**Background**

Our customers evacuate small workpieces, bake them and seal them off under high vacuum. They do this on single-port benches, one piece at a time. They need a turbomolecular pumping station that serves ten workpieces at once, with its pumps, valves, gauges and controls on one floor-standing skid. We build the turbomolecular pump ourselves; the backing pump may be bought.

**Goals**

- Ten upward-facing KF25 ports, each shut off separately, for workpieces up to 70 mm wide and 2 kg each.
- One operator loads all ports from one side, 650 to 850 mm above the floor.
- At least 80 L/s of pumping speed for air where the ten ports come together.
- 2 x 10⁻⁴ Pa or lower with the ports closed, after a bake at 100 °C or more.
- Workpieces are changed while the turbomolecular pump keeps running.
- If power or compressed air fails, every valve shuts and the vacuum is kept.
- A rotor that fails at full speed stays inside the pump, and the pump stays on the skid.

**Constraints**

- 30 stations a year. Build cost at most 40,000 euro each, with no more than 25,000 euro of tooling in all.
- At most 1,700 x 1,400 mm on the floor and 1,100 mm high, over everything that sticks out.
- At most 270 kg with oil.
- Supplies on site: 400 V three-phase with neutral, 50 Hz, 10 A per phase; compressed air at 0.4 to 0.7 MPa; cooling water at 2 L/min, up to 22 °C, by a G1/4 thread.
- Instruments on 19-inch panels that pull out forwards.
- A KF25 connection for a helium leak detector.
- Indoor use in a clean workshop. No corrosive or toxic gas is pumped.

## Design

**Where the ports go**

Ten workpieces, each up to 70 mm wide, have to be reached from one side. The compact answer is a round pot with ports on a circle. At a spacing of 70 mm that circle is 70 / sin 18° = 227 mm across, so the rear ports stand behind five loaded ones. I take a straight manifold instead, with two groups of five ports at a pitch of 82 mm. The row is 942 mm long and the manifold 1,050 mm over its flange faces, which sets the frame's depth at 1,200 mm. The ports stand 84 mm inside the right edge.

The next question is what goes under what. Stacking the backing pump under the turbo would save floor. But it reaches about 283 mm above its mounts, which would lift everything by about 288 mm: the ports from 756 to 1,044 mm, and the top of the station from 954 to 1,242 mm. Both break the brief. So the pumps stand side by side, the turbo at the front, the backing pump behind, and the rack at the front left.

**How wide the line must be**

From the manifold's axis to the turbo's flange the gas travels about 710 mm. A long tube passes 12.1 d³/L litres of air a second, in centimetres. With a bore of 66 mm that is 49 L/s, which fails before the pump is even counted. With 97.6 mm it is 158 L/s. In series with an estimated 535 L/s at the turbo, about 120 L/s remains at the manifold, less what the bends take. I therefore use 101.6 and 107.95 mm tube with 2 mm walls, and CF100 flanges.

The five CF100 joints get copper gaskets. The ports, which are opened daily, have KF25 flanges that take clamps and FKM rings. Two heating tapes of 300 W each wrap the manifold, for a bake at 120 °C.

**Shutting it off**

The main valve lets the turbo run on while the manifold is vented. Its disc seals on a ring of 108.8 mm mean diameter, so the atmosphere holds it down with 9,297 mm² x 0.101 MPa = 942 N. At the lowest air pressure, 0.4 MPa, a 50 mm cylinder with a 20 mm stem lifts 660 N, which is too little. A 63 mm one lifts 1,121 N. The stem passes through welded bellows, so no sliding seal meets the vacuum.

Each port has its own angle valve, shut by a spring and opened by air. The atmosphere in an open port pushes on the poppet with about 51 N; the spring holds it with about 225 N. Open, the spring needs about 330 N, and the 40 mm piston gives 483 N at 0.4 MPa. The vent and isolation valves are the same valve, so there are twelve of them per station. Two KF40 valves of the same pattern serve the foreline and roughing lines.

The main valve is double-acting and has no spring. A non-return fitting keeps the air that holds it shut, and a pressure switch tells the controller to drop the pilots when the supply fails.

**The turbo pump**

The pump stands upright, so a cone on the shaft's lower end can lift oil from the sump to jets above the upper bearing. A horizontal pump would need another way to feed both bearings.

Nine rotor rows of 180 mm run at 36,000 rpm, a tip speed of 2π x 600 x 0.09 = 339 m/s. Clearances are 1 mm, axially and at the tips. Below them a grooved drag stage compresses the gas further. Its drum's skirt sees about 2,810 x 256² = 184 MPa of hoop stress. That is two thirds of what 6061-T6 yields at, before heat and fatigue, so drum and discs are 7075-T6. The stators stand still and are 6061-T6.

Drum and discs are shrunk on a steel hub, which is balanced as one rotor and drawn on the shaft's 1:10 taper by an M8 screw at 20 kN. On 36.6 mm² that is 546 MPa, more than a common stainless screw yields at, so this one is of class 12.9.

For a crash I allow an estimated 2.8 kN m. Four legs on a square of 164 mm stand 116 mm from the axis, so each takes 2,800 / (4 x 0.116) = 6.0 kN sideways. They are 28.6 mm bars of 42CrMo4 with M12 studs and bolts. Spacer rings almost 9 mm thick and a 6 mm stainless casing surround the blades.

The two foreline bellows pull at right angles with about 165 N each, 233 N together. A fifth leg under the foreline valve takes this into the frame, because the soft bellows can't hold the valve in place.

**The frame and its weight**

The frame is welded from S235 tube, 38.1 mm square, with bottom rails 63.5 mm high and walls of 2 mm. Walls of 4 mm would add about 36 kg and bring the station to about 274 kg, over the limit. Two channels carry the turbo and main valve, about 53 kg; the bending stress is near 5 MPa. The manifold hangs from a flat tube on two M10 rods.

**Making thirty a year**

The tooling budget rules out die-cast housings and stamped blade rows. Frame members are sawn, plates and panels laser-cut and folded. Pipes, flanges and valve bodies are turned and milled from 304 bar and tube, then TIG-welded. The turbo's base is turned from billet, with its cooling loop drilled straight into it. The 18 stator halves are milled from plate, an estimated 20 to 30 minutes each. That is 6 to 9 hours a pump, but it needs no dies.

I buy the backing pump, spindle bearings, motor, inverter, pilots, gauges, clamps, seals and standard electrical devices.

**Putting it together**

The frame is welded, coated and set on its feet. The turbo is built aside: motor, spindle, drag stator, balanced rotor, then stator halves and spacers in turn, and the casing over them. It is lowered on its bearers. Screen, adapter, main valve and corner tee follow, then the manifold, the small valves, the foreline and the backing pump. The rack units slide in, and wires, air and water are laid. After the leak test and bake the panels go on.

**Check against the brief**

The model that follows still lacks two things that I ask for below, an air tank for the main valve and an insulating cover for the manifold, and it must not be released until both are made.

- Ten separate KF25 ports for 70 mm pieces, loaded from one side: met, pitch 82 mm.
- 2 kg on each port: met. With the valves' own weight the port stubs see about 2.5 MPa and the manifold's branch about 2.7 MPa; 304 yields at about 205 MPa.
- Port height: met, 756 mm in a range of 650 to 850 mm.
- 80 L/s at the manifold: about 120 L/s estimated before bends; to be tested.
- 2 x 10⁻⁴ Pa: 9 x 10⁻⁵ Pa estimated; to be tested.
- Bake at 100 °C: laid out for 120 °C; to be tested.
- Changing work with the turbo running: the layout allows it, since the main valve shuts the turbo off from the vented manifold; its tightness is to be tested.
- Failure of power or air: the spring-shut valves meet it, with 225 N against the atmosphere's 51 N, and 355 N against about 117 N in the KF40 ones. Missed for the main valve if the air fails while it is open: the 26 cm³ of hose behind the non-return fitting gives the cylinder 26 x 3.5 = 91 cm³ when let down from 0.35 MPa, where the pressure switch trips, and the stroke takes 187 cm³. A small air tank has to go in there, and its volume, its hold and its hoses have to be worked out. Whether the main valve then closes fully, and how long trapped air holds it, is to be tested.
- Rotor crash: not shown. The 6.0 kN also bends each leg over its 72.5 mm, so legs, studs and bearers have to be worked out for that. Whether the rotor stays inside and the pump on the skid is then to be tested.
- Size: met, 1,500 x 1,248 x 954 mm over handles, feet and cylinder, of 1,700 x 1,400 x 1,100 mm.
- Mass: met. I budgeted 215 kg; the pieces add up to about 238 kg, so the budget is overrun but the limit of 270 kg holds, with 32 kg left for tank and cover.
- Supplies: met for current and water, but open for air because of the main valve. The busiest phase carries 4 A for the turbo drive and 1.5 A for the backing pump, 5.5 A of the 10 A. The turbo's estimated 300 W of heat warms 2 L/min of water by about 2 °C. The pressure switch trips at 0.35 MPa and resets below 0.4, since one that acts at 0.4 could shut the valves at the lowest air pressure. At 0.35 MPa the port valves, which need 330 N, still get 483 x 0.35 / 0.4 = 423 N. The main valve gets 1,121 x 0.35 / 0.4 = 981 N against the atmosphere's 942 N, so whether it still lifts there, with the friction of its seals, is to be tested. Even at 0.4 MPa only 179 N are left for friction, weight and bellows; if these come to more, the cylinder must grow.
- 19-inch panels: met; the opening is 487.9 mm for panels of 482.6 mm, and each unit comes out forwards once its front screws are out and its cables, and the power unit's bonding strap, are off.
- Leak detector: met, a blanked KF25 flange on the foreline.
- Cost: not costed. Machining from stock, one small valve used twelve times and bought standard parts serve it. Parts, hours and jigs must be priced against the 40,000 euro a station and 25,000 euro of tooling before release.

Some trade-offs remain. The long line gives away over three quarters of the turbo's speed. The valve springs have an estimated fatigue safety of only 1.26 to 1.28, which an endurance test has to bear out. The main cylinder is held by stainless M6 x 140 screws. M8 ones would look like the rotor's, and swapping them would be dangerous; M6 screws find no hold in the shaft's M8 thread. At 0.7 MPa the four carry 2.2 kN, or 27 MPa. The front and right sides are open for access, so the heating jackets, at up to 130 °C, are within reach. The touch screen is to show a warning as long as the front jacket's thermocouple reads over 50 °C; the controller still has to be programmed for it. A safe touch is still missed: an insulating cover must enclose the manifold, and its thickness has to be worked out, in the little room beside the port valves.

design.py (build123d, millimetres) builds the pieces and their assembly, and ends with product, the parts list, where each made piece names the folder of its shop programs. Its other words: bodies: what moves as one, the first standing still; joins: how the copies of a body hold; joints: a tree, each at 0 in the pose drawn; stops: copies that meet at the end of a range; springs: their two ends; order: each copy with the way it comes from, and how far; show: about six seconds of the product at work; carries: the load of its use; yearly: how many are made in a year; spec: the ratings, loads, sizes and flows of such a product; drives: what moves each axis; tools: tool points with their payload; harnesses: wires and cables with their ends, holds and runs, cut to length; fills: oil, gas, sand, potting or vacuum in a vessel, not drawn. Part 1 of 6:

FILE: design.py
"""Ten-port turbomolecular pumping station. The origin lies on the floor under the frame's front left corner."""

import math
from collections import defaultdict, namedtuple
from itertools import pairwise

from build123d import *


RIGHT, LEFT, BACK, FRONT, UP, DOWN = (1, 0, 0), (-1, 0, 0), (0, 1, 0), (0, -1, 0), (0, 0, 1), (0, 0, -1)

# ---------------------------------------------------------------- Sizes: frame
WIDTH, DEPTH, HEIGHT, FLOOR_GAP = 1500, 1200, 800, 100
TUBE, RAIL_H, TUBE_WALL, TUBE_R = 38.1, 63.5, 2, 3.5
DECK = FLOOR_GAP + RAIL_H  # top of the bottom rails
TOP = FLOOR_GAP + HEIGHT
CEILING = TOP - TUBE  # underside of the top rails
POST_L, SPAN_Y = CEILING - DECK, DEPTH - 2 * TUBE
RACK_POST_X, BACK_POST_X = 545, 1031
CROSS_Y, SILL_H, ANGLE_WALL = 357, 25.4, 3.2
SILL_L = CROSS_Y - 1.5 * TUBE
BEARER_WALL, BEARER_BACK = 4.8, 21  # back: from a turbo leg to the channel's web
HANGER_W, HANGER_H, HANGER_YS = 50.8, 19.05, (272, 885)
FOOT_INSET, SLEEVE_D, SLEEVE_HOLE, SLEEVE_L = 150, 23.812, 24, 30
LASHING_D, LASHING_X, LASHING_Z, COVER_PIN_D, COVER_PIN_YS = 10, 450, 6, 12, (322, 803)
SHEET, MID_SHEET, THICK_SHEET, PLATE = 1.21, 1.9, 3.04, 6.35
STRIP_W, STRIP_RECESS, STRIP_HOLE = 22, 13, 13
STRIP_ZS = (14, POST_L / 2, POST_L - 14)
PANEL_GAP, PANEL_FOLD = 2, 12
UPRIGHT_D, UPRIGHT_LEG, UPRIGHT_YS, UPRIGHT_PITCH, UPRIGHT_SLOT = 32, 30, (109, 301), 32, (7, 18)
SLIDE_LEG, SLIDE_SHELF, ACCESS_D = 30, 34, 11
SLIDE_FRONT, SLIDE_TAB, SLIDE_LIP, SLIDE_LIP_ANGLE = 25, 3, 12, 20  # the shelf runs on to the panel, and ends in a lead-in
TRAY_X, TRAY_Y, TRAY_CUT = (495, 860), (850, 1172), 155  # backing pump's tray
SERVICE_X, SERVICE_W, SERVICE_H = 400, 180, 270  # air set's plate
SERVICE_Y = DEPTH - TUBE + 5
BRIDGE_W = 50  # plate between the bearers, under the foreline valve's leg

# ---------------------------------------------------------------- Sizes: vacuum standards
Kf = namedtuple("Kf", "name outside recess tube bore ring")
KF16 = Kf("KF16", 30, 17.2, 20, 16, 18)  # ISO 2861 clamp flanges
KF25 = Kf("KF25", 40, 26.2, 28, 24, 28)
KF40 = Kf("KF40", 55, 41.2, 41, 37, 42)
KF_RIM, KF_RECESS, KF_GAP, KF_SLOPE = 3, 2.5, 3.9, math.tan(math.radians(15))
CLAMP_HALF_W, CLAMP_LUG = 8, 9
CF_D, CF_T, CF_PCD, CF_BOLTS, CF_HOLE = 152, 20, 130.3, 16, 8.4  # CF100, ISO 3669
CF_WALL, CF_KNIFE, CF_TIP, CF_FLOOR, CF_SOCKET, CF_SLOPE = 120.6, 115.3, 0.65, 1.2, 12, math.tan(math.radians(20))
CF_ROOT_FLAT = 0.6  # the tool's tip leaves a flat at the foot of the knife
CF_ROOT = CF_TIP + ((CF_WALL - CF_KNIFE) / 2 - CF_ROOT_FLAT) * CF_SLOPE
CF_LAND = CF_T - CF_SOCKET  # from a flange's face to its tube's end
ISO_D, ISO_T, ISO_PCD, ISO_BOLTS, ISO_RECESS, ISO_DEEP = 225, 16, 200, 8, 153, 4.5  # ISO-F160, ISO 1609
BIG_PIPE, PIPE, PIPE_WALL, WELD_PLAY = 107.95, 101.6, 2, 0.1
EDGE_BREAK = 0.5  # chamfer on turned edges that a hand meets
SQUEEZED, GROOVE_W = 0.75, 1.3  # an O-ring groove's depth and width, in cords
LIP_T, LIP_H, LIP_GAP = 0.5, 1, 2  # a bellows' weld lip, and the grooves beside it

# ---------------------------------------------------------------- Sizes: turbo pump (z from the underside of its base)
PUMP_X, PUMP_Y, PUMP_Z = 949, 364, 236
LEG_D, LEG_SQUARE = 28.575, 164
LEG_SCREW, LEG_STUD, LEG_THREAD = 12, 18, 19  # steel studs and bolts, for the 2.8 kN m of a rotor crash
BEARER_X = PUMP_X - LEG_SQUARE / 2  # the left legs
CROSS_L = BEARER_X - BEARER_BACK - TUBE
PUMP_EARTH_AT, BEARER_STUD_Y = (-115, 40), 520  # the ends of the pump's bonding strap
BASE_D, BASE_H = 270, 146
RIB_Z, RIB_PITCH, RIBS, RIB_GAP, RIB_DEEP = 30, 17, 7, 5, 5
CASING_D, CASING_BORE, CASING_FOOT, CASING_PCD, INLET_Z, INLET_BORE = 212, 200, 17, 246, 325, 148
CASING_RING, SUMP_RING, OUTLET_RING, PURGE_RING = (216, 3.5), (110, 2.5), (44, 2.5), (14, 2)
Stage = namedtuple("Stage", "name high angle thick root blades vanes")  # blades: of the rotor; vanes: of the stator
OUTLET = Stage("Outlet", 4, 20, 0.8, 70, 32, 30)  # blade rows
MIDDLE = Stage("Middle", 6, 30, 1.0, 62, 30, 28)
INLET = Stage("Inlet", 10, 40, 1.2, 54, 24, 20)
STAGES = [OUTLET] * 3 + [MIDDLE] * 3 + [INLET] * 3
ROTOR_R, BLADE_GAP, BLADE_EDGE, STATOR_RIM_R, HUB_R, STACK_Z = 90, 1, 0.3, 96, 22, 160
STATOR_HUB_W = 8  # the inner ring of a stator row, which runs as a gap seal between two discs
STACK_TOP = STACK_Z + sum(2 * (s.high + BLADE_GAP) for s in STAGES)
CASING_TOP = STACK_TOP + 2  # the inlet flange's spigot enters the casing and clamps the stack
STACK_RING = (186, 3.5)  # lies in the spigot's face, and keeps the stack tight whatever its 18 layers add up to
DRUM_R, DRUM_WALL, DRAG_GAP, DRAG_R, DRAG_Z = 70, 4, 0.5, 82, (80, 152)  # drag stage
DRAG_STARTS, DRAG_LEAD, DRAG_DEEP, DRAG_OPEN = 6, 144, 4, 45
BLUNT_D, BLUNT_PCD, BLUNT_DEEP, BLUNT_AT = 8, 142, 3, 0.5  # notches that blunt the lands' ends, centred where these are so thick
PLENUM_Z, COLUMN_R, COLUMN_Z, COLUMN_TOP, BEARING_CAP_PCD, BEARING_CAP_T = 36, 54, 33, 139, 56, 4
BEARING_CAP_SPIGOT = 2  # centres the cap's gap seal in the upper bearing's bore
DRUM_WEB, OIL_ROOM_H, GAP_SEAL, GAP_SEAL_L = (STACK_Z - 11, STACK_Z - 3), 4, 0.3, 3
TAPER, TAPER_D, TAPER_Z, ROTOR_THREAD = 1 / 10, 18.5, (DRUM_WEB[0] - 4, DRUM_WEB[0] + 32), 19  # the rotor's seat on the shaft
HUB_COLLAR, HUB_TAPER_END, HUB_WELL, HUB_THREAD, PULLER = 36, TAPER_Z[1] + 2, 14, 24, 10
ROTOR_NUT_D, ROTOR_NUT_FLATS, ROTOR_NUT_RIM, ROTOR_NUT_T = 46, 41, 4, 8
HUB_TOP, HUB_WEB, HUB_VENT = STACK_TOP + ROTOR_NUT_T + 1, 12, (2.4, 0.5)  # the web under the rotor screw's head, and the slot that vents the well
TRIM_SCREW, TRIM_L, TRIM_HOLES, DRUM_TRIM_PCD, NUT_TRIM_PCD = 3, 4, 12, 80, 36  # the rotor's two balancing planes
MOTOR_D, MOTOR_BORE, MOTOR_Z, MOTOR_ENDS = 80, 44.8, (50, 100), 16
STATOR_SHRINK, STATOR_KEY, STATOR_KEY_Z, STATOR_KEY_DEEP = 0.09, 6, 62, 2  # the column grips up to 115 C, and two set screws enter the stator's back
UPPER_BEARING, UPPER_Z, LOWER_BEARING, LOWER_Z = (20, 42, 12), 124, (15, 32, 9), 9  # spindle bearings 7004 and 7002
BEARING_FLOAT = 0.3  # under the upper bearing's outer ring, so that its spring preloads both bearings
DAMPER_CORD, DAMPER_SQUEEZED, DAMPER_W, DAMPER_INSET, OIL_FILM = 2, 0.85, 2.5, 2.25, 0.1  # each outer ring floats on two O-rings and a film of oil
DISC_BORE, PRESS, SHRINK = 26, 0.02, 0.08  # the discs' bores grow by 0.05 at full speed, and by 0.015 when warm
HUB_SEAT = (DISC_BORE + SHRINK, DRUM_WEB[0], STACK_TOP - 3)  # ground: across, from, to
OIL_BORE, OIL_INLET, OIL_JET, OIL_DRAIN, CONE_D, CONE_THREAD, CONE_FLATS, CONE_FLATS_Z = 5, 2.5, 1.5, 8, 19, 14, 17, 0
OIL_JET_Z, COLLAR_Z = UPPER_Z + UPPER_BEARING[2] + 2, MOTOR_Z[1] + 2
SHAFT_Z, OIL_BORE_TOP, UNDERCUT = (LOWER_Z - 12, TAPER_Z[1]), OIL_JET_Z + 2, 2
SHAFT_SEATS = [(LOWER_BEARING[0], LOWER_Z + 0.5, LOWER_Z + LOWER_BEARING[2]), (UPPER_BEARING[0] + 2 * PRESS, MOTOR_Z[0] - 2, COLLAR_Z),  # ground: across, from, to
               (UPPER_BEARING[0], UPPER_Z, UPPER_Z + UPPER_BEARING[2] - 0.5)]
CARRIER_D, CARRIER_T, CARRIER_SPIGOT, CARRIER_H, CARRIER_DISH, CARRIER_PCD, CARRIER_DRAIN = 104, 5, 81, 24, 4.5, 92, 10
SPIGOT_PLAY = 0.07  # H7/f7: the motor column and the bearing carrier in the base, and the bearing cap in the column
SUMP_D, SUMP_H, SUMP_FLANGE, SUMP_T, SUMP_PCD, SOCKET_Z, SOCKET_X = 88, 51, 150, 12, 132, -27, -41
SUMP_BORE, SUMP_FLOOR = 66, 8 - SUMP_H
FILLER_AT, FILLER_SPOT, DRAIN_AT = (0, -42.5, -20.5), 15, (0, -20, -SUMP_H)  # the oil stands up to the filler's lower edge
CONE_TIP, CONE_WAIST, CONE_LIP, FLUTE_TOP = SUMP_FLOOR + 4, LOWER_Z - CONE_THREAD - 5, 3, MOTOR_Z[1] + 3
WATER_X, WATER_Z, WATER_FACE, WATER_CROSS, WATER_D, PLUG_X = 48, 20, -121, 68, 9, 108
PURGE_Z, PURGE_FACE, PURGE_L, PURGE_STUD, PURGE_COLLAR, PURGE_BORE = 44, -128, 22, 13, 4, 6
OUTLET_Z, OUTLET_FACE, OUTLET_FLANGE, OUTLET_T, OUTLET_PCD = 54, 123, 78, 8, 66
WATER_SPOT, PORT_SPOT, OUTLET_SPOT = 18, 25, OUTLET_FLANGE + 2  # spot faces
NAMEPLATE_Z, NAMEPLATE_H, NAMEPLATE_ARC, ARROW_PLATE_ARC, ARROW_PLATE_H, LABEL_T, GLUE_PLAY = 232, 56, 38, 25, 15, 0.46, 0.1
WATER_PLATE_Z, WATER_PLATE_H, WATER_PLATE_FROM, WATER_PLATE_ARC = 6, 18, -62, 18
ADAPTER_T, ISO_RING, ISO_SPIGOT = 25, (156, 5.3), 2
SCREEN_T, SCREEN_HOLE, SCREEN_WEB = 0.76, 4, 0.8
TURBO_RPM, TURBO_WATTS, AIR_MPA, AIR_MOST = 36000, 750, 0.5, 0.7

# ---------------------------------------------------------------- Sizes: main valve (z from its side port's axis)
MAIN_DROP = 116  # axis to the lower face
LINE_Z = PUMP_Z + INLET_Z + KF_GAP + ADAPTER_T + MAIN_DROP  # axis of the high-vacuum line
SHELL_D, SHELL_WALL, SEAT_Z, SEAT_T, SEAT_SOCKET = 152.4, 3, -60, 10, 5
BONNET_D, BONNET_Z, BONNET_T, BONNET_PCD, BONNET_BOSS, COLLAR_T, COLLAR_SOCKET = 184, 75, 14, 170, 100, 15, 6
MAIN_STROKE, DISC_D, DISC_T, DISC_BOSS, STEM_D, BUSH_D, BUSH_L = 60, 120, 12, 14, 20, 26, 30
MAIN_BELLOWS, MAIN_BELLOWS_L = (59, 39), BONNET_Z - 2 - SEAT_Z - DISC_T
BREATHER_D, BREATHER_Y, BREATHER_Z = 4, 17, 98
STEM_FOOT, STEM_STUD, DISC_THREAD = SEAT_Z + DISC_T + DISC_BOSS, 14, 17
DISC_RING, BONNET_RING, STEM_RING, BARREL_RING, PISTON_RING = (104, 4), (151, 3), (20, 2.5), (65, 1.5), (57, 3.5)
CYL_SQUARE, CYL_CORNER, CYL_BORE, CYL_TIES, CYL_Z, BARREL_Z, CYL_TOP = 75, 6, 63, 56.5, 111, (141, 224), 248
STEM_HOLE, STEM_GLAND, NUT_ROOM = STEM_D + 0.5, STEM_D + 1.6 * STEM_RING[1], 25
PISTON_T, CAP_SPIGOT, TRACK_X, TRACK = 16, 2, 17, 4.8  # track: groove for a reed switch
PISTON_D, PISTON_RING_Z, BAND_W, MAGNET_Z, MAGNET_BORE, BAND_Z, BAND_BORE = CYL_BORE - 0.4, 3.5, 3, 7, 55, 11.5, 60
DOVETAIL_R, DOVETAIL_W, DOVETAIL_ANGLE, DROP_HOLE = 54.4, 7, 60, 7.5  # the disc's O-ring is stretched over this groove's inner lip
PISTON_Z = BARREL_Z[1] - CAP_SPIGOT - MAIN_STROKE - PISTON_T
STEM_TOP, RUNNING = PISTON_Z + PISTON_T + 19, 0.05  # running: a stem's play in its guide
STEM_FLATS, STEM_FLATS_L, NECK_RING, NECK_GLAND = 9, 6, (9, 2), (12.4, 3.5)  # spanner flats on the stem's tip; the piston's seal on the stem
NECK_LEAD_IN = 1.2  # in the mouth of that seal's gland
PIN_HOLE, PIN_DEEP, MAIN_PINS, POPPET_PINS = 3, 2.5, 40, 12  # pairs of holes for a pin spanner
COAT_PLAY = 0.16  # in an anodised bore, before the coat has grown
AIR_PORT_ZS, AIR_WAY, ELBOW_RISE, ELBOW_ARM, PILOT_PORTS = (126, 236), 5, 12, 20, 30
SPARE_PORT_Z, SPARE_PORT_X = -6, -107

# ---------------------------------------------------------------- Sizes: manifold and lines
MANIFOLD_X, MANIFOLD_Y, MANIFOLD_L = 1278, DEPTH / 2, 1050  # over the flanges' faces
PORT_X, PORT_PITCH, PORT_FIRST, PORTS_A_SIDE = 1416, 82, 143, 5
PORT_YS = sorted(side * (PORT_FIRST + k * PORT_PITCH) for side in (-1, 1) for k in range(PORTS_A_SIDE))
STUB_L = 35
VENT_Y, ION_GAUGE_Y, PIRANI_Y, PIRANI_LEAN = -75, 30, -468, 32  # from the manifold's middle
ION_SOCKET_AT = (40, 0, 32)  # from the gauge's flange
BOSS_D, BOSS_L, HANGER_ROD = 19.05, 26, 140
JACKET_T, JACKET_Y = 2.5, (100, 495)
JACKET_BAND, JACKET_SEAM, JACKET_SEAM_ANGLE = (4, 0.6), (3, 0.8), 50  # the bands between the ports: wide, proud; the foil's seam: wide, deep
CORNER_X, CORNER_Y, CORNER_BACK, CORNER_CAP = 118, 121, 62, 6  # corner tee: from its centre to the faces
MAIN_REACH = MANIFOLD_Y - PUMP_Y - CORNER_Y
BRANCH_REACH = MANIFOLD_X - PUMP_X - CORNER_X
FORE_Y, FLEX_L, ARM_Z, GAUGE_ARM_Z, TEST_PIPE, TEST_PIPE_WALL, TEST_REACH = 760, 150, 440, 400, 25.4, 1.6, 322
FORE_Z = PUMP_Z + OUTLET_Z

# ---------------------------------------------------------------- Sizes: angle valves (origin where the ports' axes cross, actuator toward +z)
Valve = namedtuple("Valve", "kf reach body chamber throat seat top square screws bore cap_h seat_ring bonnet_ring piston_ring bellows spring wire coils free well screw cage_screw")
SMALL = Valve(KF25, 50, 40, 34, 22, -15, 26, 44.45, 35, 40, 15, (23, 2), (31, 2), (35, 2.5), (22, 12), 33, 3.2, 4.5, 64.5, 4.5, 60, 45)  # its spring shuts with 225 N
LARGE = Valve(KF40, 65, 56, 50, 35, -22, 33, 57.15, 47, 50, 25, (36, 2), (47, 2), (45, 2.5), (32, 18), 42, 4, 4, 75, 0, 70, 55)  # with 355 N
STROKE, POPPET_T, ROD_D, VALVE_FLANGE, BONNET_LIP = 12, 6, 8, 6, 2
ROD_STUD, ROD_THREAD, ROD_HOLE, ROD_GLAND, PISTON_SLOT, BLEED_D = 11, 13, ROD_D + 0.5, ROD_D + 2.4, (2.4, 2), 2
ACTUATOR_H, ACTUATOR_FLOOR, SMALL_PISTON_Z, SMALL_PISTON_T, CAP_ROOF = 46, 12, 15, 8, 3  # from the body's top
CAP_SINK, CAGE_THREAD, SLIDING_SQUEEZED = 6.5, 10, 0.88
SEAT_MOUTH, SEAT_ROOT, SEAT_DEEP, SEAT_TIP, SEAT_STRETCH = 1.8, 2.8, 1.55, 0.5, 0.4  # the seat ring's dovetail groove
VALVE_CORNER, PILOT_T, PILOT_SCREW_Y, PILOT_SCREW_Z, PILOT_PORT_Z, PILOT_TOP = 4, 18, 9, 6, 13.5, 50
FITTING_RISE, FITTING_ARM, TWIN_PITCH, COIL_PITCH, ROD_RING = 9, 16, 9, 8, (7.5, 1.5)
STUB_REACH = PORT_X - MANIFOLD_X - SMALL.reach - KF_GAP
OUTLET_L = FORE_Y - LARGE.reach - FLEX_L - 2 * KF_GAP - PUMP_Y - OUTLET_FACE
CROSS_Z = (FORE_Z + LARGE.reach + KF_GAP, LINE_Z - LARGE.reach - FLEX_L - 2 * KF_GAP)

# ---------------------------------------------------------------- Sizes: backing pump and services
BACKING_X, BACKING_Y, MOUNT_H = 612, 950, 20  # under its inlet
BACKING_Z = DECK + PLATE + MOUNT_H
BACKING_AXIS, BACKING_INLET, BACKING_FOOT, TERMINAL_BOX_TOP = 108, 220, 8, 96
BACKING_FEET = [(x, y) for x in (-150, 70) for y in (-72, 72)]
ISOLATION_Z = BACKING_Z + BACKING_INLET + KF_GAP + SMALL.reach
HOSE_CUFF, HOSE_BEND = 30, 100
HOSE_ENDS = ((BACKING_X, BACKING_Y - SMALL.reach - KF_GAP, ISOLATION_Z), (PUMP_X - SMALL.reach - KF_GAP, FORE_Y, ARM_Z))
HOSE_WAY = [(BACKING_X, FORE_Y, ISOLATION_Z), (745, FORE_Y, ISOLATION_Z), (835, FORE_Y, ARM_Z)]
FLOW_SWITCH_AT, FLOW_AXIS, FLOW_SCREWS = (872, 70, DECK), (8, 24), [(-14, -18), (-14, 18)]
REGULATOR_AT, REGULATOR_SCREWS = (-45, 190), 28  # on the service plate
DISTRIBUTOR_AT, DISTRIBUTOR_L, DISTRIBUTOR_SQUARE, OUTLET_PITCH = (55, 140), 190, 25.4, 24
AIR_USERS = ("ports", "foreline", "vent", "roughing", "main", "isolation")  # of the distributor's outlets, from the lowest
DISTRIBUTOR_SCREWS, GALLERY_X, GALLERY_D, PORT_THREAD = [(-7.5, -78), (-7.5, 78)], 3, 7, 9
TIE_H, CONDUIT_D, LOOM_X = 6, 19, MANIFOLD_X - 15
TIE_MOUNTS = {  # row: the member, the way it faces, the way the cables run, the mounts' places
    "top": ("Top rail-1", DOWN, RIGHT, [(x, TUBE / 2, CEILING) for x in (700, 845, 990, 1135)]),
    "top inside": ("Top rail-1", BACK, RIGHT, [(x, TUBE, CEILING + 14) for x in (640, 900, 1170)]),
    "hanger": ("Hanger rail-1", LEFT, BACK, [(MANIFOLD_X - HANGER_W / 2, y, CEILING + HANGER_H / 2) for y in (170, 315, 460, 605)]),
    "ports": ("Hanger rail-1", DOWN, BACK, [(LOOM_X, MANIFOLD_Y + y + 10, CEILING) for y in PORT_YS]),
    "front": ("Bottom rail-1", UP, RIGHT, [(x, TUBE / 2, DECK) for x in (620, 785)]),
    "upright": ("Rack upright-1", RIGHT, UP, [(TUBE, UPRIGHT_YS[1], DECK + 16.5 * UPRIGHT_PITCH)]),
    "sill": ("Rack sill-1", UP, BACK, [(RACK_POST_X + 6, sum(UPRIGHT_YS) / 2, DECK)]),
    "cross": ("Cross member-1", UP, RIGHT, [(685, CROSS_Y - 6, DECK)]),
    "bearer": ("Bearer-1", UP, BACK, [(BEARER_X, y, DECK) for y in (575, 720, 940)]),
    "back": ("Bottom rail-2", FRONT, RIGHT, [(x, DEPTH - TUBE, DECK - 14) for x in (940, 1140, 1300)]),
    "tray edge": ("Pump tray-1", UP, BACK, [(TRAY_X[0] + 12, y, DECK + PLATE) for y in (880, 1020)]),
    "tray": ("Pump tray-1", UP, RIGHT, [(x, TRAY_Y[1] - 18, DECK + PLATE) for x in (560, 760)])}

# ---------------------------------------------------------------- Sizes: rack (x from its middle, y from a panel's back, z from its lower edge)
RACK_X = (TUBE + RACK_POST_X - TUBE / 2) / 2
RACK_W, RACK_HOLES, RACK_Y, RACK_STRIP_W = 482.6, 465, 4, 19  # IEC 60297 panels
RACK_CORNER, RACK_BREAK = 1.5, 0.3  # a panel's corners, and how far its edges are broken
Unit = namedtuple("Unit", "name z high deep inset")
BLANK_UNIT = Unit("Blank", 164, 44, 0, 22)
POWER = Unit("Power", 208.5, 191, 510, 26)
DRIVE = Unit("Drive", 400, 176, 320, 37)
GAUGE = Unit("Gauge", 576.5, 85.5, 280, 7)
CONTROL = Unit("Control", 662.5, 199, 0, 26)
UNITS = (BLANK_UNIT, POWER, DRIVE, GAUGE, CONTROL)
CASE_W, CASE_MARGIN, CASE_LIP, COVER_SCREW_X, HANDLE_X = 444, 5, 14, 190, 215
FRONT_SCREW_ZS = {POWER: (52, 148), DRIVE: (43, 133), GAUGE: (20, 64)}
WIRE_HANDLE_D, HANDLE_RISE, HANDLE_BEND, HANDLE_THREAD = 7.938, 30, 12, 11
SCREEN_AT, SCREEN_BEZEL, SCREEN_CUTOUT, SCREEN_GLASS, SCREEN_DEEP = (-48, 100), (232, 162), (216, 150), (178, 110), 32
SCREEN_CLIPS, CLIP_Y = [(x, side) for x in (-70, 70) for side in (-1, 1)], SCREEN_CUTOUT[1] / 2 - 8
STOP_AT, STOP_TRAVEL = (193, 103), 4
READOUTS, READOUT = [(-51, 57), (56, 57)], (78, 20)
GAUGE_KEYS = [(x, 27) for x in (-185, -160, -135, -110, 110, 130, 150, 170)]
GAUGE_LEDS = [(x, 52) for x in (-185, -160, -135, -110, 120, 140, 160)]
GAUGE_SWITCH, SMALL_ROCKER, LARGE_ROCKER = (199, 36), (13, 19), (22, 28)
METER_AT, METER_CUTOUT, KEYPAD_AT = (-80, 115), (62, 33), (-80, 65)
DRIVE_COLUMNS, DRIVE_LED_Z, DRIVE_BUTTON_Z = (12, 68, 124), 123, 57
BREAKER_AT, BREAKER_NOSE, BREAKER_DEEP, BREAKER_SCREWS, LEVER_Y, LEVER_PIVOT, LEVER_THROW = (-82, 98), (54, 45), 50, 40, -5, 6, 50
PHASE_LAMPS = [(92, z) for z in (60, 100, 140)]
Board = namedtuple("Board", "name long wide at standoff posts")  # posts: the x of those between the corners; boards
GAUGE_BOARD = Board("Gauge board", 386, 54, (-8, 43), 14, (-91, 10.5, 109))
DRIVE_BOARD = Board("Drive board", 190, 70, (68, 118), 8, (0,))
VALVE_BOARD = Board("Valve board", 200, 80, (75, 62), 8, (0,))
BOARD_T, BOARD_INSET, BOARD_CORNER = 1.6, 5, 2
PORT_NETS = [f"PORT {k + 1}" for k in range(len(PORT_YS))]
VALVE_NETS = ["FORELINE", "ROUGHING", "ISOLATION", *PORT_NETS, "VENT VALVE", "MAIN"]
KEYPAD_NETS = [f"{line} {k}" for line in ("ROW", "COLUMN") for k in (1, 2, 3)]
HEADERS = {  # each board's JST headers from J1 on: series, middle, nets by pin
    VALVE_BOARD: [("VH", (-82, 31), ["VALVE 24V", "0V"]), ("XH", (-28, -32), [f"{net} ON" for net in VALVE_NETS]),
                  ("XH", (-60, 32), ["FORELINE", "0V", "ROUGHING", "0V"]),
                  ("XH", (-42, 32), ["ISOLATION", "0V"]), ("XH", (28, 32), [*PORT_NETS, "VENT VALVE", "0V", "MAIN", "0V"])],
    DRIVE_BOARD: [("XH", (72, -26), ["+24V", "0V", "RUN", "FAULT", "SPEED"]), ("XH", (-16, -26), ["A", "B", "0V", "INTERLOCK"]), ("PH", (50, -26), ["T1", "0V"]),
                  ("XH", (18, -26), ["FUSED 24V", "FAN"]), ("XH", (-40, -26), ["START", "0V", "HALT"]), ("PH", (-72, 26), ["FUSED 24V", "0V", "METER"]),
                  ("PH", (-72, -26), KEYPAD_NETS)],
    GAUGE_BOARD: [("XH", (-110, 20), ["+24V", "0V"]), ("PH", (-135, 20), ["A", "B", "0V", "INTERLOCK"]), ("XH", (165, 20), ["FUSED 24V", "0V", "MANIFOLD", "0V"]),
                  ("XH", (125, 20), ["FUSED 24V", "0V", "FORELINE", "0V"]), ("PH", (145, 20), ["FUSED 24V", "0V", "HV ON", "ION", "0V"])]}
DIN_YS, DIN_L, DIN_SCREW_X = (188, 362), 370, 180  # EN 60715 rails for control and for mains
DIN_MODULES = {  # places as (x of the middle, rail), wide, long, high, terminals a side
    "Terminal row": ([(-80, 0), (-125, 1)], 100, 48, 45, 20), "Branch breakers": ([(-47, 1)], 54, 81, 70, 3), "Main contactor": ([(8, 1)], 45, 77, 86, 5),
    "Motor starter": ([(62, 1)], 45, 110, 92, 5), "Heater relay": ([(104, 1)], 23, 90, 100, 2), "Power supply": ([(145, 1)], 40, 125, 113, 3),
    "Controller": ([(80, 0)], 150, 90, 70, 30)}
DIN_SHOULDER, DIN_ENTRY = 0.7, 9  # a module's shoulders as a share of its height; its wires enter so far under them
CASE_TIES = {  # row: the unit, the way the wires run, the bundle's size, the mounts' places on the floor
    "control front": (POWER, RIGHT, 9, [(x, 117) for x in (85, 155)]), "control middle": (POWER, RIGHT, 11, [(x, 256) for x in (-20, 50, 160)]),
    "control rear": (POWER, RIGHT, 9, [(x, 472) for x in (-140, -55, 40, 140)]), "control side": (POWER, BACK, 19, [(196, y) for y in (155, 295, 360, 425)]),
    "mains front": (POWER, RIGHT, 13, [(x, 90) for x in (-140, -55)]), "mains middle": (POWER, RIGHT, 6, [(x, 282) for x in (-20, 24)]),
    "mains rear": (POWER, RIGHT, 12, [(x, 446) for x in (-160, -90, -20, 40, 110)]), "mains side": (POWER, BACK, 13, [(-196, y) for y in (140, 225, 325, 405)]),
    "drive side": (DRIVE, BACK, 6, [(-70, y) for y in (115, 190, 270)]), "drive front": (DRIVE, RIGHT, 6, [(x, 75) for x in (-20, 90)]),
    "gauge rear": (GAUGE, RIGHT, 5, [(x, 228) for x in (-160, -70, 40, 150)]), "gauge side": (GAUGE, BACK, 5, [(196, y) for y in (70, 180)])}
INVERTER_TIES, INVERTER_TERMINALS = [(20, 160), (70, 160), (120, 160)], 75  # mounts on its lid; the height of its terminals
LUG_T, STUD_COLLAR, EARTH_STUD_L, CASE_STUD_AT, FRAME_STUD_Y = 0.8, 2, 12, (-195, 95), 620  # earth lugs and the bonding strap's studs
PANEL_STUDS = {POWER: (-160, 98), DRIVE: (-160, 60), GAUGE: (197, 61)}  # the earths of the panels that carry mains
FLOOR_MODULES = {  # unit, middle, size
    "Inverter": (DRIVE, (70, 175), (190, 150, 105)), "Mains filter": (DRIVE, (-140, 200), (60, 110, 45)),
    "High-voltage module": (GAUGE, (110, 150), (95, 60, 28)), "Gauge supply": (GAUGE, (-120, 150), (100, 82, 30))}
REAR = {  # the sockets in each rear wall, by what they serve
    POWER: {"Power socket": {"valves": (195, 50), "heaters": (155, 50), "backing pump": (195, 90)}, "Power inlet": {"mains": (-170, 50)},
            "Signal socket": {"isolation valve": (195, 127), "air": (160, 127), "foreline": (115, 50), "water": (80, 50),
                              "drive": (-20, 150), "gauge": (-90, 150), "screen": (-160, 150), "stop": (-195, 150)},
            "Mains socket": {"drive mains": (-55, 150), "gauge mains": (-125, 150)}, "Thermocouple socket": {"thermocouple": (140, 90)}},
    DRIVE: {"Power socket": {"motor": (170, 125)}, "Signal socket": {"drive": (-20, 125)}, "Mains inlet": {"drive mains": (-55, 125)}},
    GAUGE: {"Signal socket": {"manifold Pirani": (150, 43), "foreline Pirani": (60, 43), "gauge": (-90, 43)},
            "High-voltage socket": {"ion gauge": (110, 43)}, "Mains inlet": {"gauge mains": (-125, 43)}}}
SOCKET_RISE, SOCKET_TAIL, DEVICE_DEEP, ROCKER_DEEP, METER_DEEP, BREAKER_H = 14, 12, 36, 20, 34, 81
SHV_BARREL, SHV_PIN, SHV_PIN_Z, SHV_PLUG_D, SHV_PLUG_L = 9.6, 2, -5, 14.5, 28  # SHV bayonet, IEC 60498; z from the socket's mouth
FAN_AT, FAN_SIZE, FAN_T, FAN_HOLES = (60, 85), 80, 25, 71.5
VENT_SLOT, VENT_PITCH, VENT_YS, VENT_ROWS = (64, 4), 10, (150, 222), 12

# ---------------------------------------------------------------- Sizes: fasteners
CLEAR = {3: 3.4, 4: 4.5, 5: 5.5, 6: 6.6, 8: 9, 10: 11, 12: 13.5}
COUNTERBORE = {4: 7.5, 6: 11}
PITCH = {3: 0.5, 4: 0.7, 5: 0.8, 6: 1, 8: 1.25, 10: 1.5, 12: 1.75, 16: 2}
FINE = 1  # the pitch of ports, sockets and the oil cone
DRILL_POINT, JIG_POINT = 140, 118  # carbide and high-speed steel drills
CAP_HEADS = {3: (5.5, 2.5), 4: (7, 3), 5: (8.5, 4), 6: (10, 5), 8: (13, 6)}  # across, key
PAN_HEADS = {2.9: (5.5, 2.4), 3: (5.6, 2.4), 4: (8, 3.1), 5: (9.5, 3.7)}  # across, high
FLATS = {4: 7, 6: 10, 8: 13, 10: 16, 12: 18, 16: 24}
BOLT_HEADS = {6: 4, 8: 5.3, 10: 6.4, 12: 7.5}
NUT_H = {4: 3.2, 8: 6.8, 10: 8.4, 12: 10.8, 16: 14.8}
CLINCH_HOLE, CLINCH_BODY, CLINCH_H, CLINCH_SHANK = {4: 5.4, 5: 6.4}, {4: 7.9, 5: 8.7}, 2, 0.9  # self-clinching nuts
STUD_HOLE, STANDOFF_HOLE = 4, 4.2  # for flush self-clinching studs M4 and standoffs M3
TOOTHED_WASHER = 8, 4.3, 0.5  # across, bore, thick as pressed flat

# ---------------------------------------------------------------- Features that many pieces share
CUT, KEEP = Mode.SUBTRACT, Mode.INTERSECT
STANDING = (Align.CENTER, Align.CENTER, Align.MIN)
ORIGIN = (0, 0, 0)


def aim(at, z=UP, x=None):
    """A place whose z (and x) point as given."""
    return Plane(at, x_dir=x or (BACK if abs(z[0]) > 0.01 else RIGHT), z_dir=z).location


def about(size, middle=0):
    return middle - size / 2, middle + size / 2


def circle(d, count, start=None):
    """Points on a bolt circle, straddling the axes unless start says otherwise."""
    turns = [math.radians((180 / count if start is None else start) + 360 * k / count) for k in range(count)]
    return [(d / 2 * math.cos(a), d / 2 * math.sin(a)) for a in turns]


def corners(long, wide=None, at=(0, 0)):
    return [(x, y) for x in about(long, at[0]) for y in about(wide or long, at[1])]


def outline(points, plane=Plane.XZ):
    """A closed sketch through the points; a third number rounds that corner."""
    with BuildSketch(plane) as sketch:
        with BuildLine():
            Polyline(*[p[:2] for p in points], close=True)
        make_face()
        for u, v, radius in [p for p in points if len(p) == 3]:
            fillet(sketch.vertices().sort_by_distance((u, v, 0))[0], radius)
    return sketch.sketch


def turn(points, mode=Mode.ADD, arc=360):
    """Revolves a profile of (radius, z) about z."""
    revolve(outline(points), Axis.Z, arc, mode=mode)


def ring(outside, inside, z0, z1, mode=Mode.ADD):
    turn([(inside / 2, z0), (outside / 2, z0), (outside / 2, z1), (inside / 2, z1)], mode)


def block(x, y, z, mode=Mode.ADD, r=0):
    """A block between the given limits; r rounds its edges along z."""
    with BuildSketch(Plane.XY.offset(z[0])) as sketch:
        with Locations((sum(x) / 2, sum(y) / 2)):
            RectangleRounded(x[1] - x[0], y[1] - y[0], r) if r else Rectangle(x[1] - x[0], y[1] - y[0])
    extrude(sketch.sketch, z[1] - z[0], mode=mode)


def rods(d, starts, way, length, mode=Mode.ADD):
    with Locations(*[aim(start, way) for start in starts]):
        Cylinder(d / 2, length, align=STANDING, mode=mode)


def drill(d, starts, way, depth):
    rods(d, starts, way, depth, CUT)


def holes(d, points, z0, z1):
    """Holes along z."""
    drill(d, [(x, y, z0) for x, y in points], UP, z1 - z0)


def point_length(d, point=DRILL_POINT):
    return d / 2 / math.tan(math.radians(point / 2))


def blind_holes(d, starts, way, depth, point=DRILL_POINT):
    """Holes that end in the drill's point."""
    bit = revolve(outline([(0, 0), (d / 2, 0), (d / 2, depth), (0, depth + point_length(d, point))]), Axis.Z, mode=Mode.PRIVATE)
    with Locations(*[aim(start, way) for start in starts]):
        add(bit, mode=CUT)


def tap_drill(size, pitch=None):
    return round(size - (pitch or PITCH[size]), 1)


def tap(size, starts, way, depth, pitch=None, point=DRILL_POINT):
    """Blind threads, drilled two pitches deeper."""
    drill(size, starts, way, depth)
    blind_holes(tap_drill(size, pitch), starts, way, depth + 2 * (pitch or PITCH[size]), point)


def at_height(z, points):
    return [(x, y, z) for x, y in points]


def relief_width(pitch):
    return math.ceil(1.5 * pitch)


def stud(size, shoulder, tip, pitch=None):
    """The profile of a threaded end, from the relief at its shoulder to the chamfer at its tip."""
    pitch, out = pitch or PITCH[size], math.copysign(1, tip - shoulder)
    deep, start = 0.8 * pitch, shoulder + out * relief_width(pitch)
    return [(size / 2 - deep, shoulder), (size / 2 - deep, start), (size / 2, start), (size / 2, tip - out * deep), (size / 2 - deep, tip)]


def lead_in(d, z, into, long=1.5, angle=20):
    """A taper in the mouth of a bore, for a seal to pass."""
    turn([(0, z), (d / 2 + long * math.tan(math.radians(angle)), z), (d / 2, z + into * long), (0, z + into * long)], CUT)


def hexagon(flats, z0, z1, mode=Mode.ADD, plane=Plane.XY):
    with BuildSketch(plane.offset(z0)) as sketch:
        RegularPolygon(flats / 2, 6, major_radius=False)
    extrude(sketch.sketch, z1 - z0, mode=mode)


def face_groove(o_ring, z, into):
    """The groove of an O-ring in the face at z; into is 1 if the metal lies above."""
    bore, cord = o_ring
    ring(bore + 2 * GROOVE_W * cord, bore, z, z + into * SQUEEZED * cord, CUT)


def lip_grooves(bellows):
    """Outside and inside of the grooves on both sides of a weld lip."""
    return [(bellows[0] + 2 * LIP_GAP, bellows[0]), (bellows[0] - 2 * LIP_T, bellows[0] - 2 * (LIP_T + LIP_GAP))]


def weld_lip(bellows, z, into):
    """Leaves a thin lip in the face at z, to which the rim of a bellows' last membrane is welded."""
    for outside, inside in lip_grooves(bellows):
        ring(outside, inside, z, z + into * LIP_H, CUT)


def pin_holes(apart, z, way):
    blind_holes(PIN_HOLE, [(x, 0, z) for x in about(apart)], way, PIN_DEEP, JIG_POINT)


def spanner_flats(across, d, z0, z1):
    for side in (-1, 1):
        block(about(d), sorted((side * across / 2, side * d)), (z0, z1), CUT)


def folded(points, thick, plane):
    """The section of a sheet whose middle runs through the points, folded square with an inner radius of one thickness."""
    spots = [Vector(p) for p in points]
    ways = [(b - a).normalized() for a, b in zip(spots, spots[1:])]
    lefts = [Vector(-w.Y, w.X) * thick / 2 for w in ways]
    shifts = [lefts[0], *(a + b for a, b in zip(lefts, lefts[1:])), lefts[-1]]
    with BuildSketch(plane) as sketch:
        with BuildLine():
            for side in (1, -1):
                radii = [thick if side * a.cross(b).Z > 0 else 2 * thick for a, b in zip(ways, ways[1:])]
                FilletPolyline(*[p + s * side for p, s in zip(spots, shifts)], radius=radii)
            for end in (0, -1):
                Line(spots[end] + shifts[end], spots[end] - shifts[end])
        make_face()
    return sketch.sketch


def kf_lip(kf, face=0, out=1, bore=None):
    """The profile of a KF flange at z = face that looks up (out = 1) or down: from its bore round to its tube."""
    back = KF_RIM + (kf.outside - kf.tube) / 2 * KF_SLOPE
    points = [((kf.bore if bore is None else bore) / 2, KF_RECESS), (kf.recess / 2, KF_RECESS), (kf.recess / 2, 0), (kf.outside / 2, 0), (kf.outside / 2, KF_RIM),
              (kf.tube / 2, back)]
    return [(r, face - out * deep) for r, deep in points]


def knife_edge(face):
    """Cuts the CF100 recess, which leaves the knife, in an upward face."""
    turn([(0, face), (CF_WALL / 2, face), (CF_WALL / 2, face - CF_ROOT), (CF_WALL / 2 - CF_ROOT_FLAT, face - CF_ROOT), (CF_KNIFE / 2, face - CF_TIP),
          (CF_KNIFE / 2 - 0.2, face - CF_FLOOR), (0, face - CF_FLOOR)], CUT)


def plain_tube(outside, inside, length):
    with BuildPart() as tube:
        ring(outside, inside, 0, length)
    return tube.part


# ---------------------------------------------------------------- Pieces: frame
def box_section(wide, high, plane):
    with BuildSketch(plane) as sketch:
        RectangleRounded(wide, high, TUBE_R)
        RectangleRounded(wide - 2 * TUBE_WALL, high - 2 * TUBE_WALL, TUBE_R - TUBE_WALL, mode=CUT)
    return sketch.sketch


def mitred_tube(length, high):
    """Tube along x, about its middle, with its long side toward -y."""
    extrude(box_section(TUBE, high, Plane.YZ), length / 2, both=True)
    for side in (-1, 1):
        split(bisect_by=Plane((side * (length - TUBE) / 2, 0, 0), z_dir=(side, 1, 0)), keep=Keep.BOTTOM)


def make_bottom_rail():
    with BuildPart() as rail:
        mitred_tube(WIDTH, RAIL_H)
        holes(SLEEVE_HOLE, [(x, 0) for x in about(WIDTH - 2 * FOOT_INSET)], -RAIL_H / 2, 0)
        drill(LASHING_D, [(x, -TUBE / 2, LASHING_Z) for x in about(2 * LASHING_X)], BACK, TUBE)
    return rail.part


def make_bottom_side_rail():
    with BuildPart() as rail:
        mitred_tube(DEPTH, RAIL_H)
        holes(COVER_PIN_D, [(y - DEPTH / 2, 0) for y in COVER_PIN_YS], 0, RAIL_H / 2)
    return rail.part


def make_top_rail():
    with BuildPart() as rail:
        mitred_tube(WIDTH, TUBE)
    return rail.part


def make_top_side_rail():
    with BuildPart() as rail:
        mitred_tube(DEPTH, TUBE)
    return rail.part


def make_post():
    with BuildPart() as post:
        extrude(box_section(TUBE, TUBE, Plane.XY), POST_L)
    return post.part


def make_cross_member():
    with BuildPart() as member:
        extrude(box_section(TUBE, TUBE, Plane.YZ), CROSS_L)
    return member.part


def make_rack_sill():
    with BuildPart() as sill:
        extrude(box_section(TUBE, SILL_H, Plane.XZ), SILL_L, dir=BACK)
    return sill.part


def bearer_leg_holes():
    return [(BEARER_BACK, y - TUBE) for y in about(LEG_SQUARE, PUMP_Y)]


def bearer_switch_holes():
    return [(FLOW_SWITCH_AT[0] + x - BEARER_X + BEARER_BACK, FLOW_SWITCH_AT[1] + y - TUBE) for x, y in FLOW_SCREWS]


def make_bearer():
    """Channel under two of the turbo's legs; z = 0 is its top."""
    with BuildPart() as bearer:
        block((0, TUBE), (0, SPAN_Y), (-RAIL_H, 0))
        block((BEARER_WALL, TUBE), (0, SPAN_Y), (BEARER_WALL - RAIL_H, -BEARER_WALL), CUT)
        holes(CLEAR[LEG_SCREW], bearer_leg_holes(), -BEARER_WALL, 0)
        holes(4, bearer_switch_holes(), -BEARER_WALL, 0)
    return bearer.part


def make_foreline_bridge():
    """Lies flush between the bearers, with its origin under the foreline valve"""
    left, right = (x - BEARER_BACK for x in about(LEG_SQUARE))
    with BuildPart() as bridge:
        block((left + TUBE, right), about(BRIDGE_W), (-PLATE, 0))
        holes(CLEAR[LEG_SCREW], [(0, 0)], -PLATE, 0)
    return bridge.part


def make_top_angle():
    with BuildPart() as angle:
        block((0, TUBE), (0, SPAN_Y), (0, TUBE))
        block((ANGLE_WALL, TUBE), (0, SPAN_Y), (ANGLE_WALL, TUBE), CUT)
    return angle.part


def make_hanger_rail():
    with BuildPart() as rail:
        extrude(box_section(HANGER_W, HANGER_H, Plane.XZ), SPAN_Y, dir=BACK)
        holes(CLEAR[10], [(0, y - TUBE) for y in HANGER_YS], *about(HANGER_H))
    return rail.part


def make_foot_sleeve():
    return plain_tube(SLEEVE_D, 16, SLEEVE_L)  # tapped M16


def slide_screw_z(unit):
    return unit.z + CASE_MARGIN - MID_SHEET + SLIDE_LEG - 10


def upright_screw_zs():
    return [slide_screw_z(unit) - DECK for unit in (POWER, DRIVE)]


def upright_slot_zs():
    return [z for z in range(UPRIGHT_PITCH, int(POST_L) - 20, UPRIGHT_PITCH) if all(abs(z - screw) > UPRIGHT_SLOT[1] for screw in upright_screw_zs())]


def make_rack_upright():
    """Channel, slotted through both legs; it faces the rack at x = 0."""
    screws, mid = upright_screw_zs(), MID_SHEET / 2
    web, edge = mid - TUBE / 2, UPRIGHT_LEG - TUBE / 2
    with BuildPart() as upright:
        extrude(folded([(mid, edge), (mid, web), (UPRIGHT_D - mid, web), (UPRIGHT_D - mid, edge)], MID_SHEET, Plane.XY), POST_L, dir=UP)
        with BuildSketch(Plane.YZ):
            with Locations(*[(0, z) for z in upright_slot_zs()]):
                SlotOverall(*UPRIGHT_SLOT[::-1], rotation=90)
            with Locations(*[(0, z) for z in screws]):
                Circle(CLEAR[5] / 2)
        extrude(amount=UPRIGHT_D, mode=CUT)
        drill(ACCESS_D, [(UPRIGHT_D, 0, z) for z in screws], LEFT, MID_SHEET)  # the slides' screws pass the outer leg
    return upright.part


def rack_slide(unit):
    """Angle on which a rack unit slides in; z = 0 is its underside, and y = 0 lies between the uprights."""
    mid, apart, front = MID_SHEET / 2, UPRIGHT_YS[1] - UPRIGHT_YS[0], SLIDE_FRONT - sum(UPRIGHT_YS) / 2
    knee, across = front - SLIDE_TAB, (5 * MID_SHEET, SLIDE_SHELF)
    section = folded([(mid, SLIDE_LEG), (mid, mid), (SLIDE_SHELF, mid)], MID_SHEET, Plane.XZ.offset(-knee))
    extrude(section, (apart + TUBE) / 2 + unit.deep - DRIVE.deep - knee, dir=BACK)
    block((-1, across[0]), (knee - 1, front), (-1, SLIDE_LEG + 1), CUT)
    drill(CLINCH_HOLE[5], [(0, y, SLIDE_LEG - 10) for y in about(apart)], RIGHT, MID_SHEET)
    with BuildSketch(Plane.XZ.offset(-knee)) as lip:
        with Locations((sum(across) / 2, mid)):
            Rectangle(across[1] - across[0], MID_SHEET)
    bend = Axis((0, knee, -MID_SHEET), RIGHT)
    revolve(lip.sketch, bend, SLIDE_LIP_ANGLE)
    extrude(lip.sketch.rotate(bend, SLIDE_LIP_ANGLE), SLIDE_LIP)


def make_left_drive_slide():
    with BuildPart() as slide:
        rack_slide(DRIVE)
    return slide.part


def make_right_drive_slide():
    with BuildPart() as slide:
        rack_slide(DRIVE)
        mirror(about=Plane.XZ, mode=Mode.REPLACE)
    return slide.part


def make_left_power_slide():
    with BuildPart() as slide:
        rack_slide(POWER)
    return slide.part


def make_right_power_slide():
    with BuildPart() as slide:
        rack_slide(POWER)
        mirror(about=Plane.XZ, mode=Mode.REPLACE)
    return slide.part


def strip(wide, hole_x, hole_zs):
    """Flat that is welded to a post along x = 0, tapped M5."""
    with BuildPart() as flat:
        block((0, wide), about(THICK_SHEET), (0, POST_L))
        drill(5, [(hole_x, -THICK_SHEET / 2, z) for z in hole_zs], BACK, THICK_SHEET)
    return flat.part


def make_panel_strip():
    return strip(STRIP_W, STRIP_HOLE, STRIP_ZS)


def rack_screw_zs(unit):
    return sorted({unit.inset, unit.high - unit.inset})


def make_rack_strip():
    return strip(RACK_STRIP_W, RACK_X - RACK_HOLES / 2 - TUBE, [unit.z + z - DECK for unit in UNITS for z in rack_screw_zs(unit)])


def side_panel(opening):
    """Panel for an opening between posts; its inner face lies at y = 0, and its top and bottom are folded in."""
    mid, low, high = -SHEET / 2, PANEL_GAP + SHEET / 2, POST_L - PANEL_GAP - SHEET / 2
    with BuildPart() as panel:
        extrude(folded([(PANEL_FOLD, low), (mid, low), (mid, high), (PANEL_FOLD, high)], SHEET, Plane.YZ), opening / 2 - PANEL_GAP, both=True)
        with Locations(*[(x, 0, z) for x in about(opening) for z in (0, POST_L)]):
            Box(2 * (STRIP_W + PANEL_GAP), 3 * PANEL_FOLD, 2 * (PANEL_GAP + 3 * SHEET), mode=CUT)
        drill(CLEAR[6], [(x, 0, z) for x in about(opening - 2 * STRIP_HOLE) for z in STRIP_ZS], FRONT, SHEET)
    return panel.part


def make_wide_back_panel():
    return side_panel(BACK_POST_X - 1.5 * TUBE)


def make_narrow_back_panel():
    return side_panel(WIDTH - BACK_POST_X - 1.5 * TUBE)


def make_left_panel():
    return side_panel(DEPTH - UPRIGHT_YS[1] - 1.5 * TUBE)


def make_pump_tray():
    """Plate under the backing pump, with its origin under that pump's inlet."""
    with BuildPart() as tray:
        block([x - BACKING_X for x in TRAY_X], [y - BACKING_Y for y in TRAY_Y], (0, PLATE))
        chamfer(tray.edges().filter_by(Axis.Z).group_by(Axis.Y)[0].sort_by(Axis.X)[-1], TRAY_CUT)
        fillet(tray.edges().filter_by(Axis.Z), 6)
        holes(8, [(y, -x) for x, y in BACKING_FEET], 0, PLATE)
    return tray.part


def make_service_plate():
    """Upright plate for the air set; y points up, and z = 0 is its face."""
    with BuildPart() as plate:
        block(about(SERVICE_W), (0, SERVICE_H), (-THICK_SHEET, 0))
        fillet(plate.edges().filter_by(Axis.Z).group_by(Axis.Y)[-1], 10)
        holes(4, [(x, REGULATOR_AT[1] + 32) for x in about(2 * REGULATOR_SCREWS, REGULATOR_AT[0])], -THICK_SHEET, 0)
        holes(4, [(DISTRIBUTOR_AT[0] + x, DISTRIBUTOR_AT[1] + y) for x, y in DISTRIBUTOR_SCREWS], -THICK_SHEET, 0)
    return plate.part


def make_foot_pad():
    with BuildPart() as pad:
        turn([(0, 0), (29, 0), (31, 2), (31, 12), (28, 17), (15, 33), (0, 33)])
    return pad.part


def make_foot_stud():
    with BuildPart() as spindle:
        turn([(0, 33), (11, 33), (9, 40), (8, 40), (8, 144), (7, 145), (0, 145)])
        hexagon(22, 40, 53)
    return spindle.part


# ---------------------------------------------------------------- Pieces: turbo pump
def water_mouths():
    return [(x, WATER_FACE, WATER_Z) for x in about(2 * WATER_X)]


def water_ways():
    """The drillings of the cooling loop: across, mouths, way, depth."""
    return [(WATER_D, water_mouths(), BACK, WATER_CROSS - WATER_FACE + 6), (WATER_D - 1, [(PLUG_X, WATER_CROSS, WATER_Z)], LEFT, PLUG_X + WATER_X)]

def make_turbo_base():
    """Ribbed base with the drag stage's well, the seat of the motor's column and a drilled water loop."""
    rim, spigot, ledge = BASE_D / 2, CASING_BORE / 2 - 0.05, ROTOR_R + BLADE_GAP
    outside = [(rim - 1.5, 0), (rim, 1.5), (rim, BASE_H - 1), (rim - 1, BASE_H), (spigot, BASE_H), (spigot, STACK_Z - 1), (spigot - 0.5, STACK_Z)]
    well = [(ledge, STACK_Z), (ledge, DRAG_Z[1]), (DRAG_R + 0.5, DRAG_Z[1]), (DRAG_R, DRAG_Z[1] - 1.5), (DRAG_R, DRAG_Z[0]), (DRAG_R - 3, DRAG_Z[0]),
            (DRAG_R - 3, PLENUM_Z), (COLUMN_R, PLENUM_Z), (COLUMN_R, COLUMN_Z)]
    floor = [(CARRIER_SPIGOT / 2, COLUMN_Z), (CARRIER_SPIGOT / 2, CARRIER_T + 0.5), (CARRIER_SPIGOT / 2 + 0.5, CARRIER_T), (CARRIER_D / 2 + 0.5, CARRIER_T),
             (CARRIER_D / 2 + 0.5, 0)]
    groove = [(rim, -EDGE_BREAK), (rim - EDGE_BREAK, 0), (rim - RIB_DEEP, 0), (rim - RIB_DEEP, RIB_GAP), (rim - EDGE_BREAK, RIB_GAP), (rim, RIB_GAP + EDGE_BREAK)]
    with BuildPart() as base:
        turn(outside + well + floor)
        for k in range(RIBS):
            turn([(r, RIB_Z + k * RIB_PITCH + z) for r, z in groove], CUT)
        face_groove(CASING_RING, BASE_H, -1)
        tap(6, at_height(BASE_H, circle(CASING_PCD, 8)), DOWN, 17)
        tap(LEG_SCREW, at_height(0, corners(LEG_SQUARE)), UP, LEG_STUD + 3)
        tap(4, at_height(0, [PUMP_EARTH_AT]), UP, 9)
        tap(6, at_height(0, circle(SUMP_PCD, 6, 0)), UP, 12)
        holes(CLEAR[5], circle(CARRIER_PCD, 4), CARRIER_T, COLUMN_Z)
        for d, mouths, way, depth in water_ways():
            drill(WATER_SPOT, mouths, [-v for v in way], 20)
            tap(10, mouths, way, 10, FINE)
            drill(d, mouths, way, depth)
        # Purge port and outlet, both into the well under the drag stage
        purge, outlet = [(0, PURGE_FACE, PURGE_Z)], [(0, OUTLET_FACE, OUTLET_Z)]
        drill(PORT_SPOT, purge, FRONT, 10)
        tap(12, purge, BACK, PURGE_STUD + 3)
        drill(PURGE_BORE, purge, BACK, -PURGE_FACE - DRUM_R)
        drill(OUTLET_SPOT, outlet, BACK, 15)
        drill(LARGE.throat, outlet, FRONT, OUTLET_FACE - DRUM_R)
        tap(5, [(x, OUTLET_FACE, OUTLET_Z + z) for x, z in circle(OUTLET_PCD, 4)], FRONT, 11)
    return base.part


def damper_zs(bearing, z):
    return z + DAMPER_INSET, z + bearing[2] - DAMPER_INSET


def damper_root(bearing):
    return bearing[1] + 2 * DAMPER_SQUEEZED * DAMPER_CORD


def damper_grooves(bearing, z):
    for middle in damper_zs(bearing, z):
        ring(damper_root(bearing), bearing[1], *about(DAMPER_W, middle), CUT)
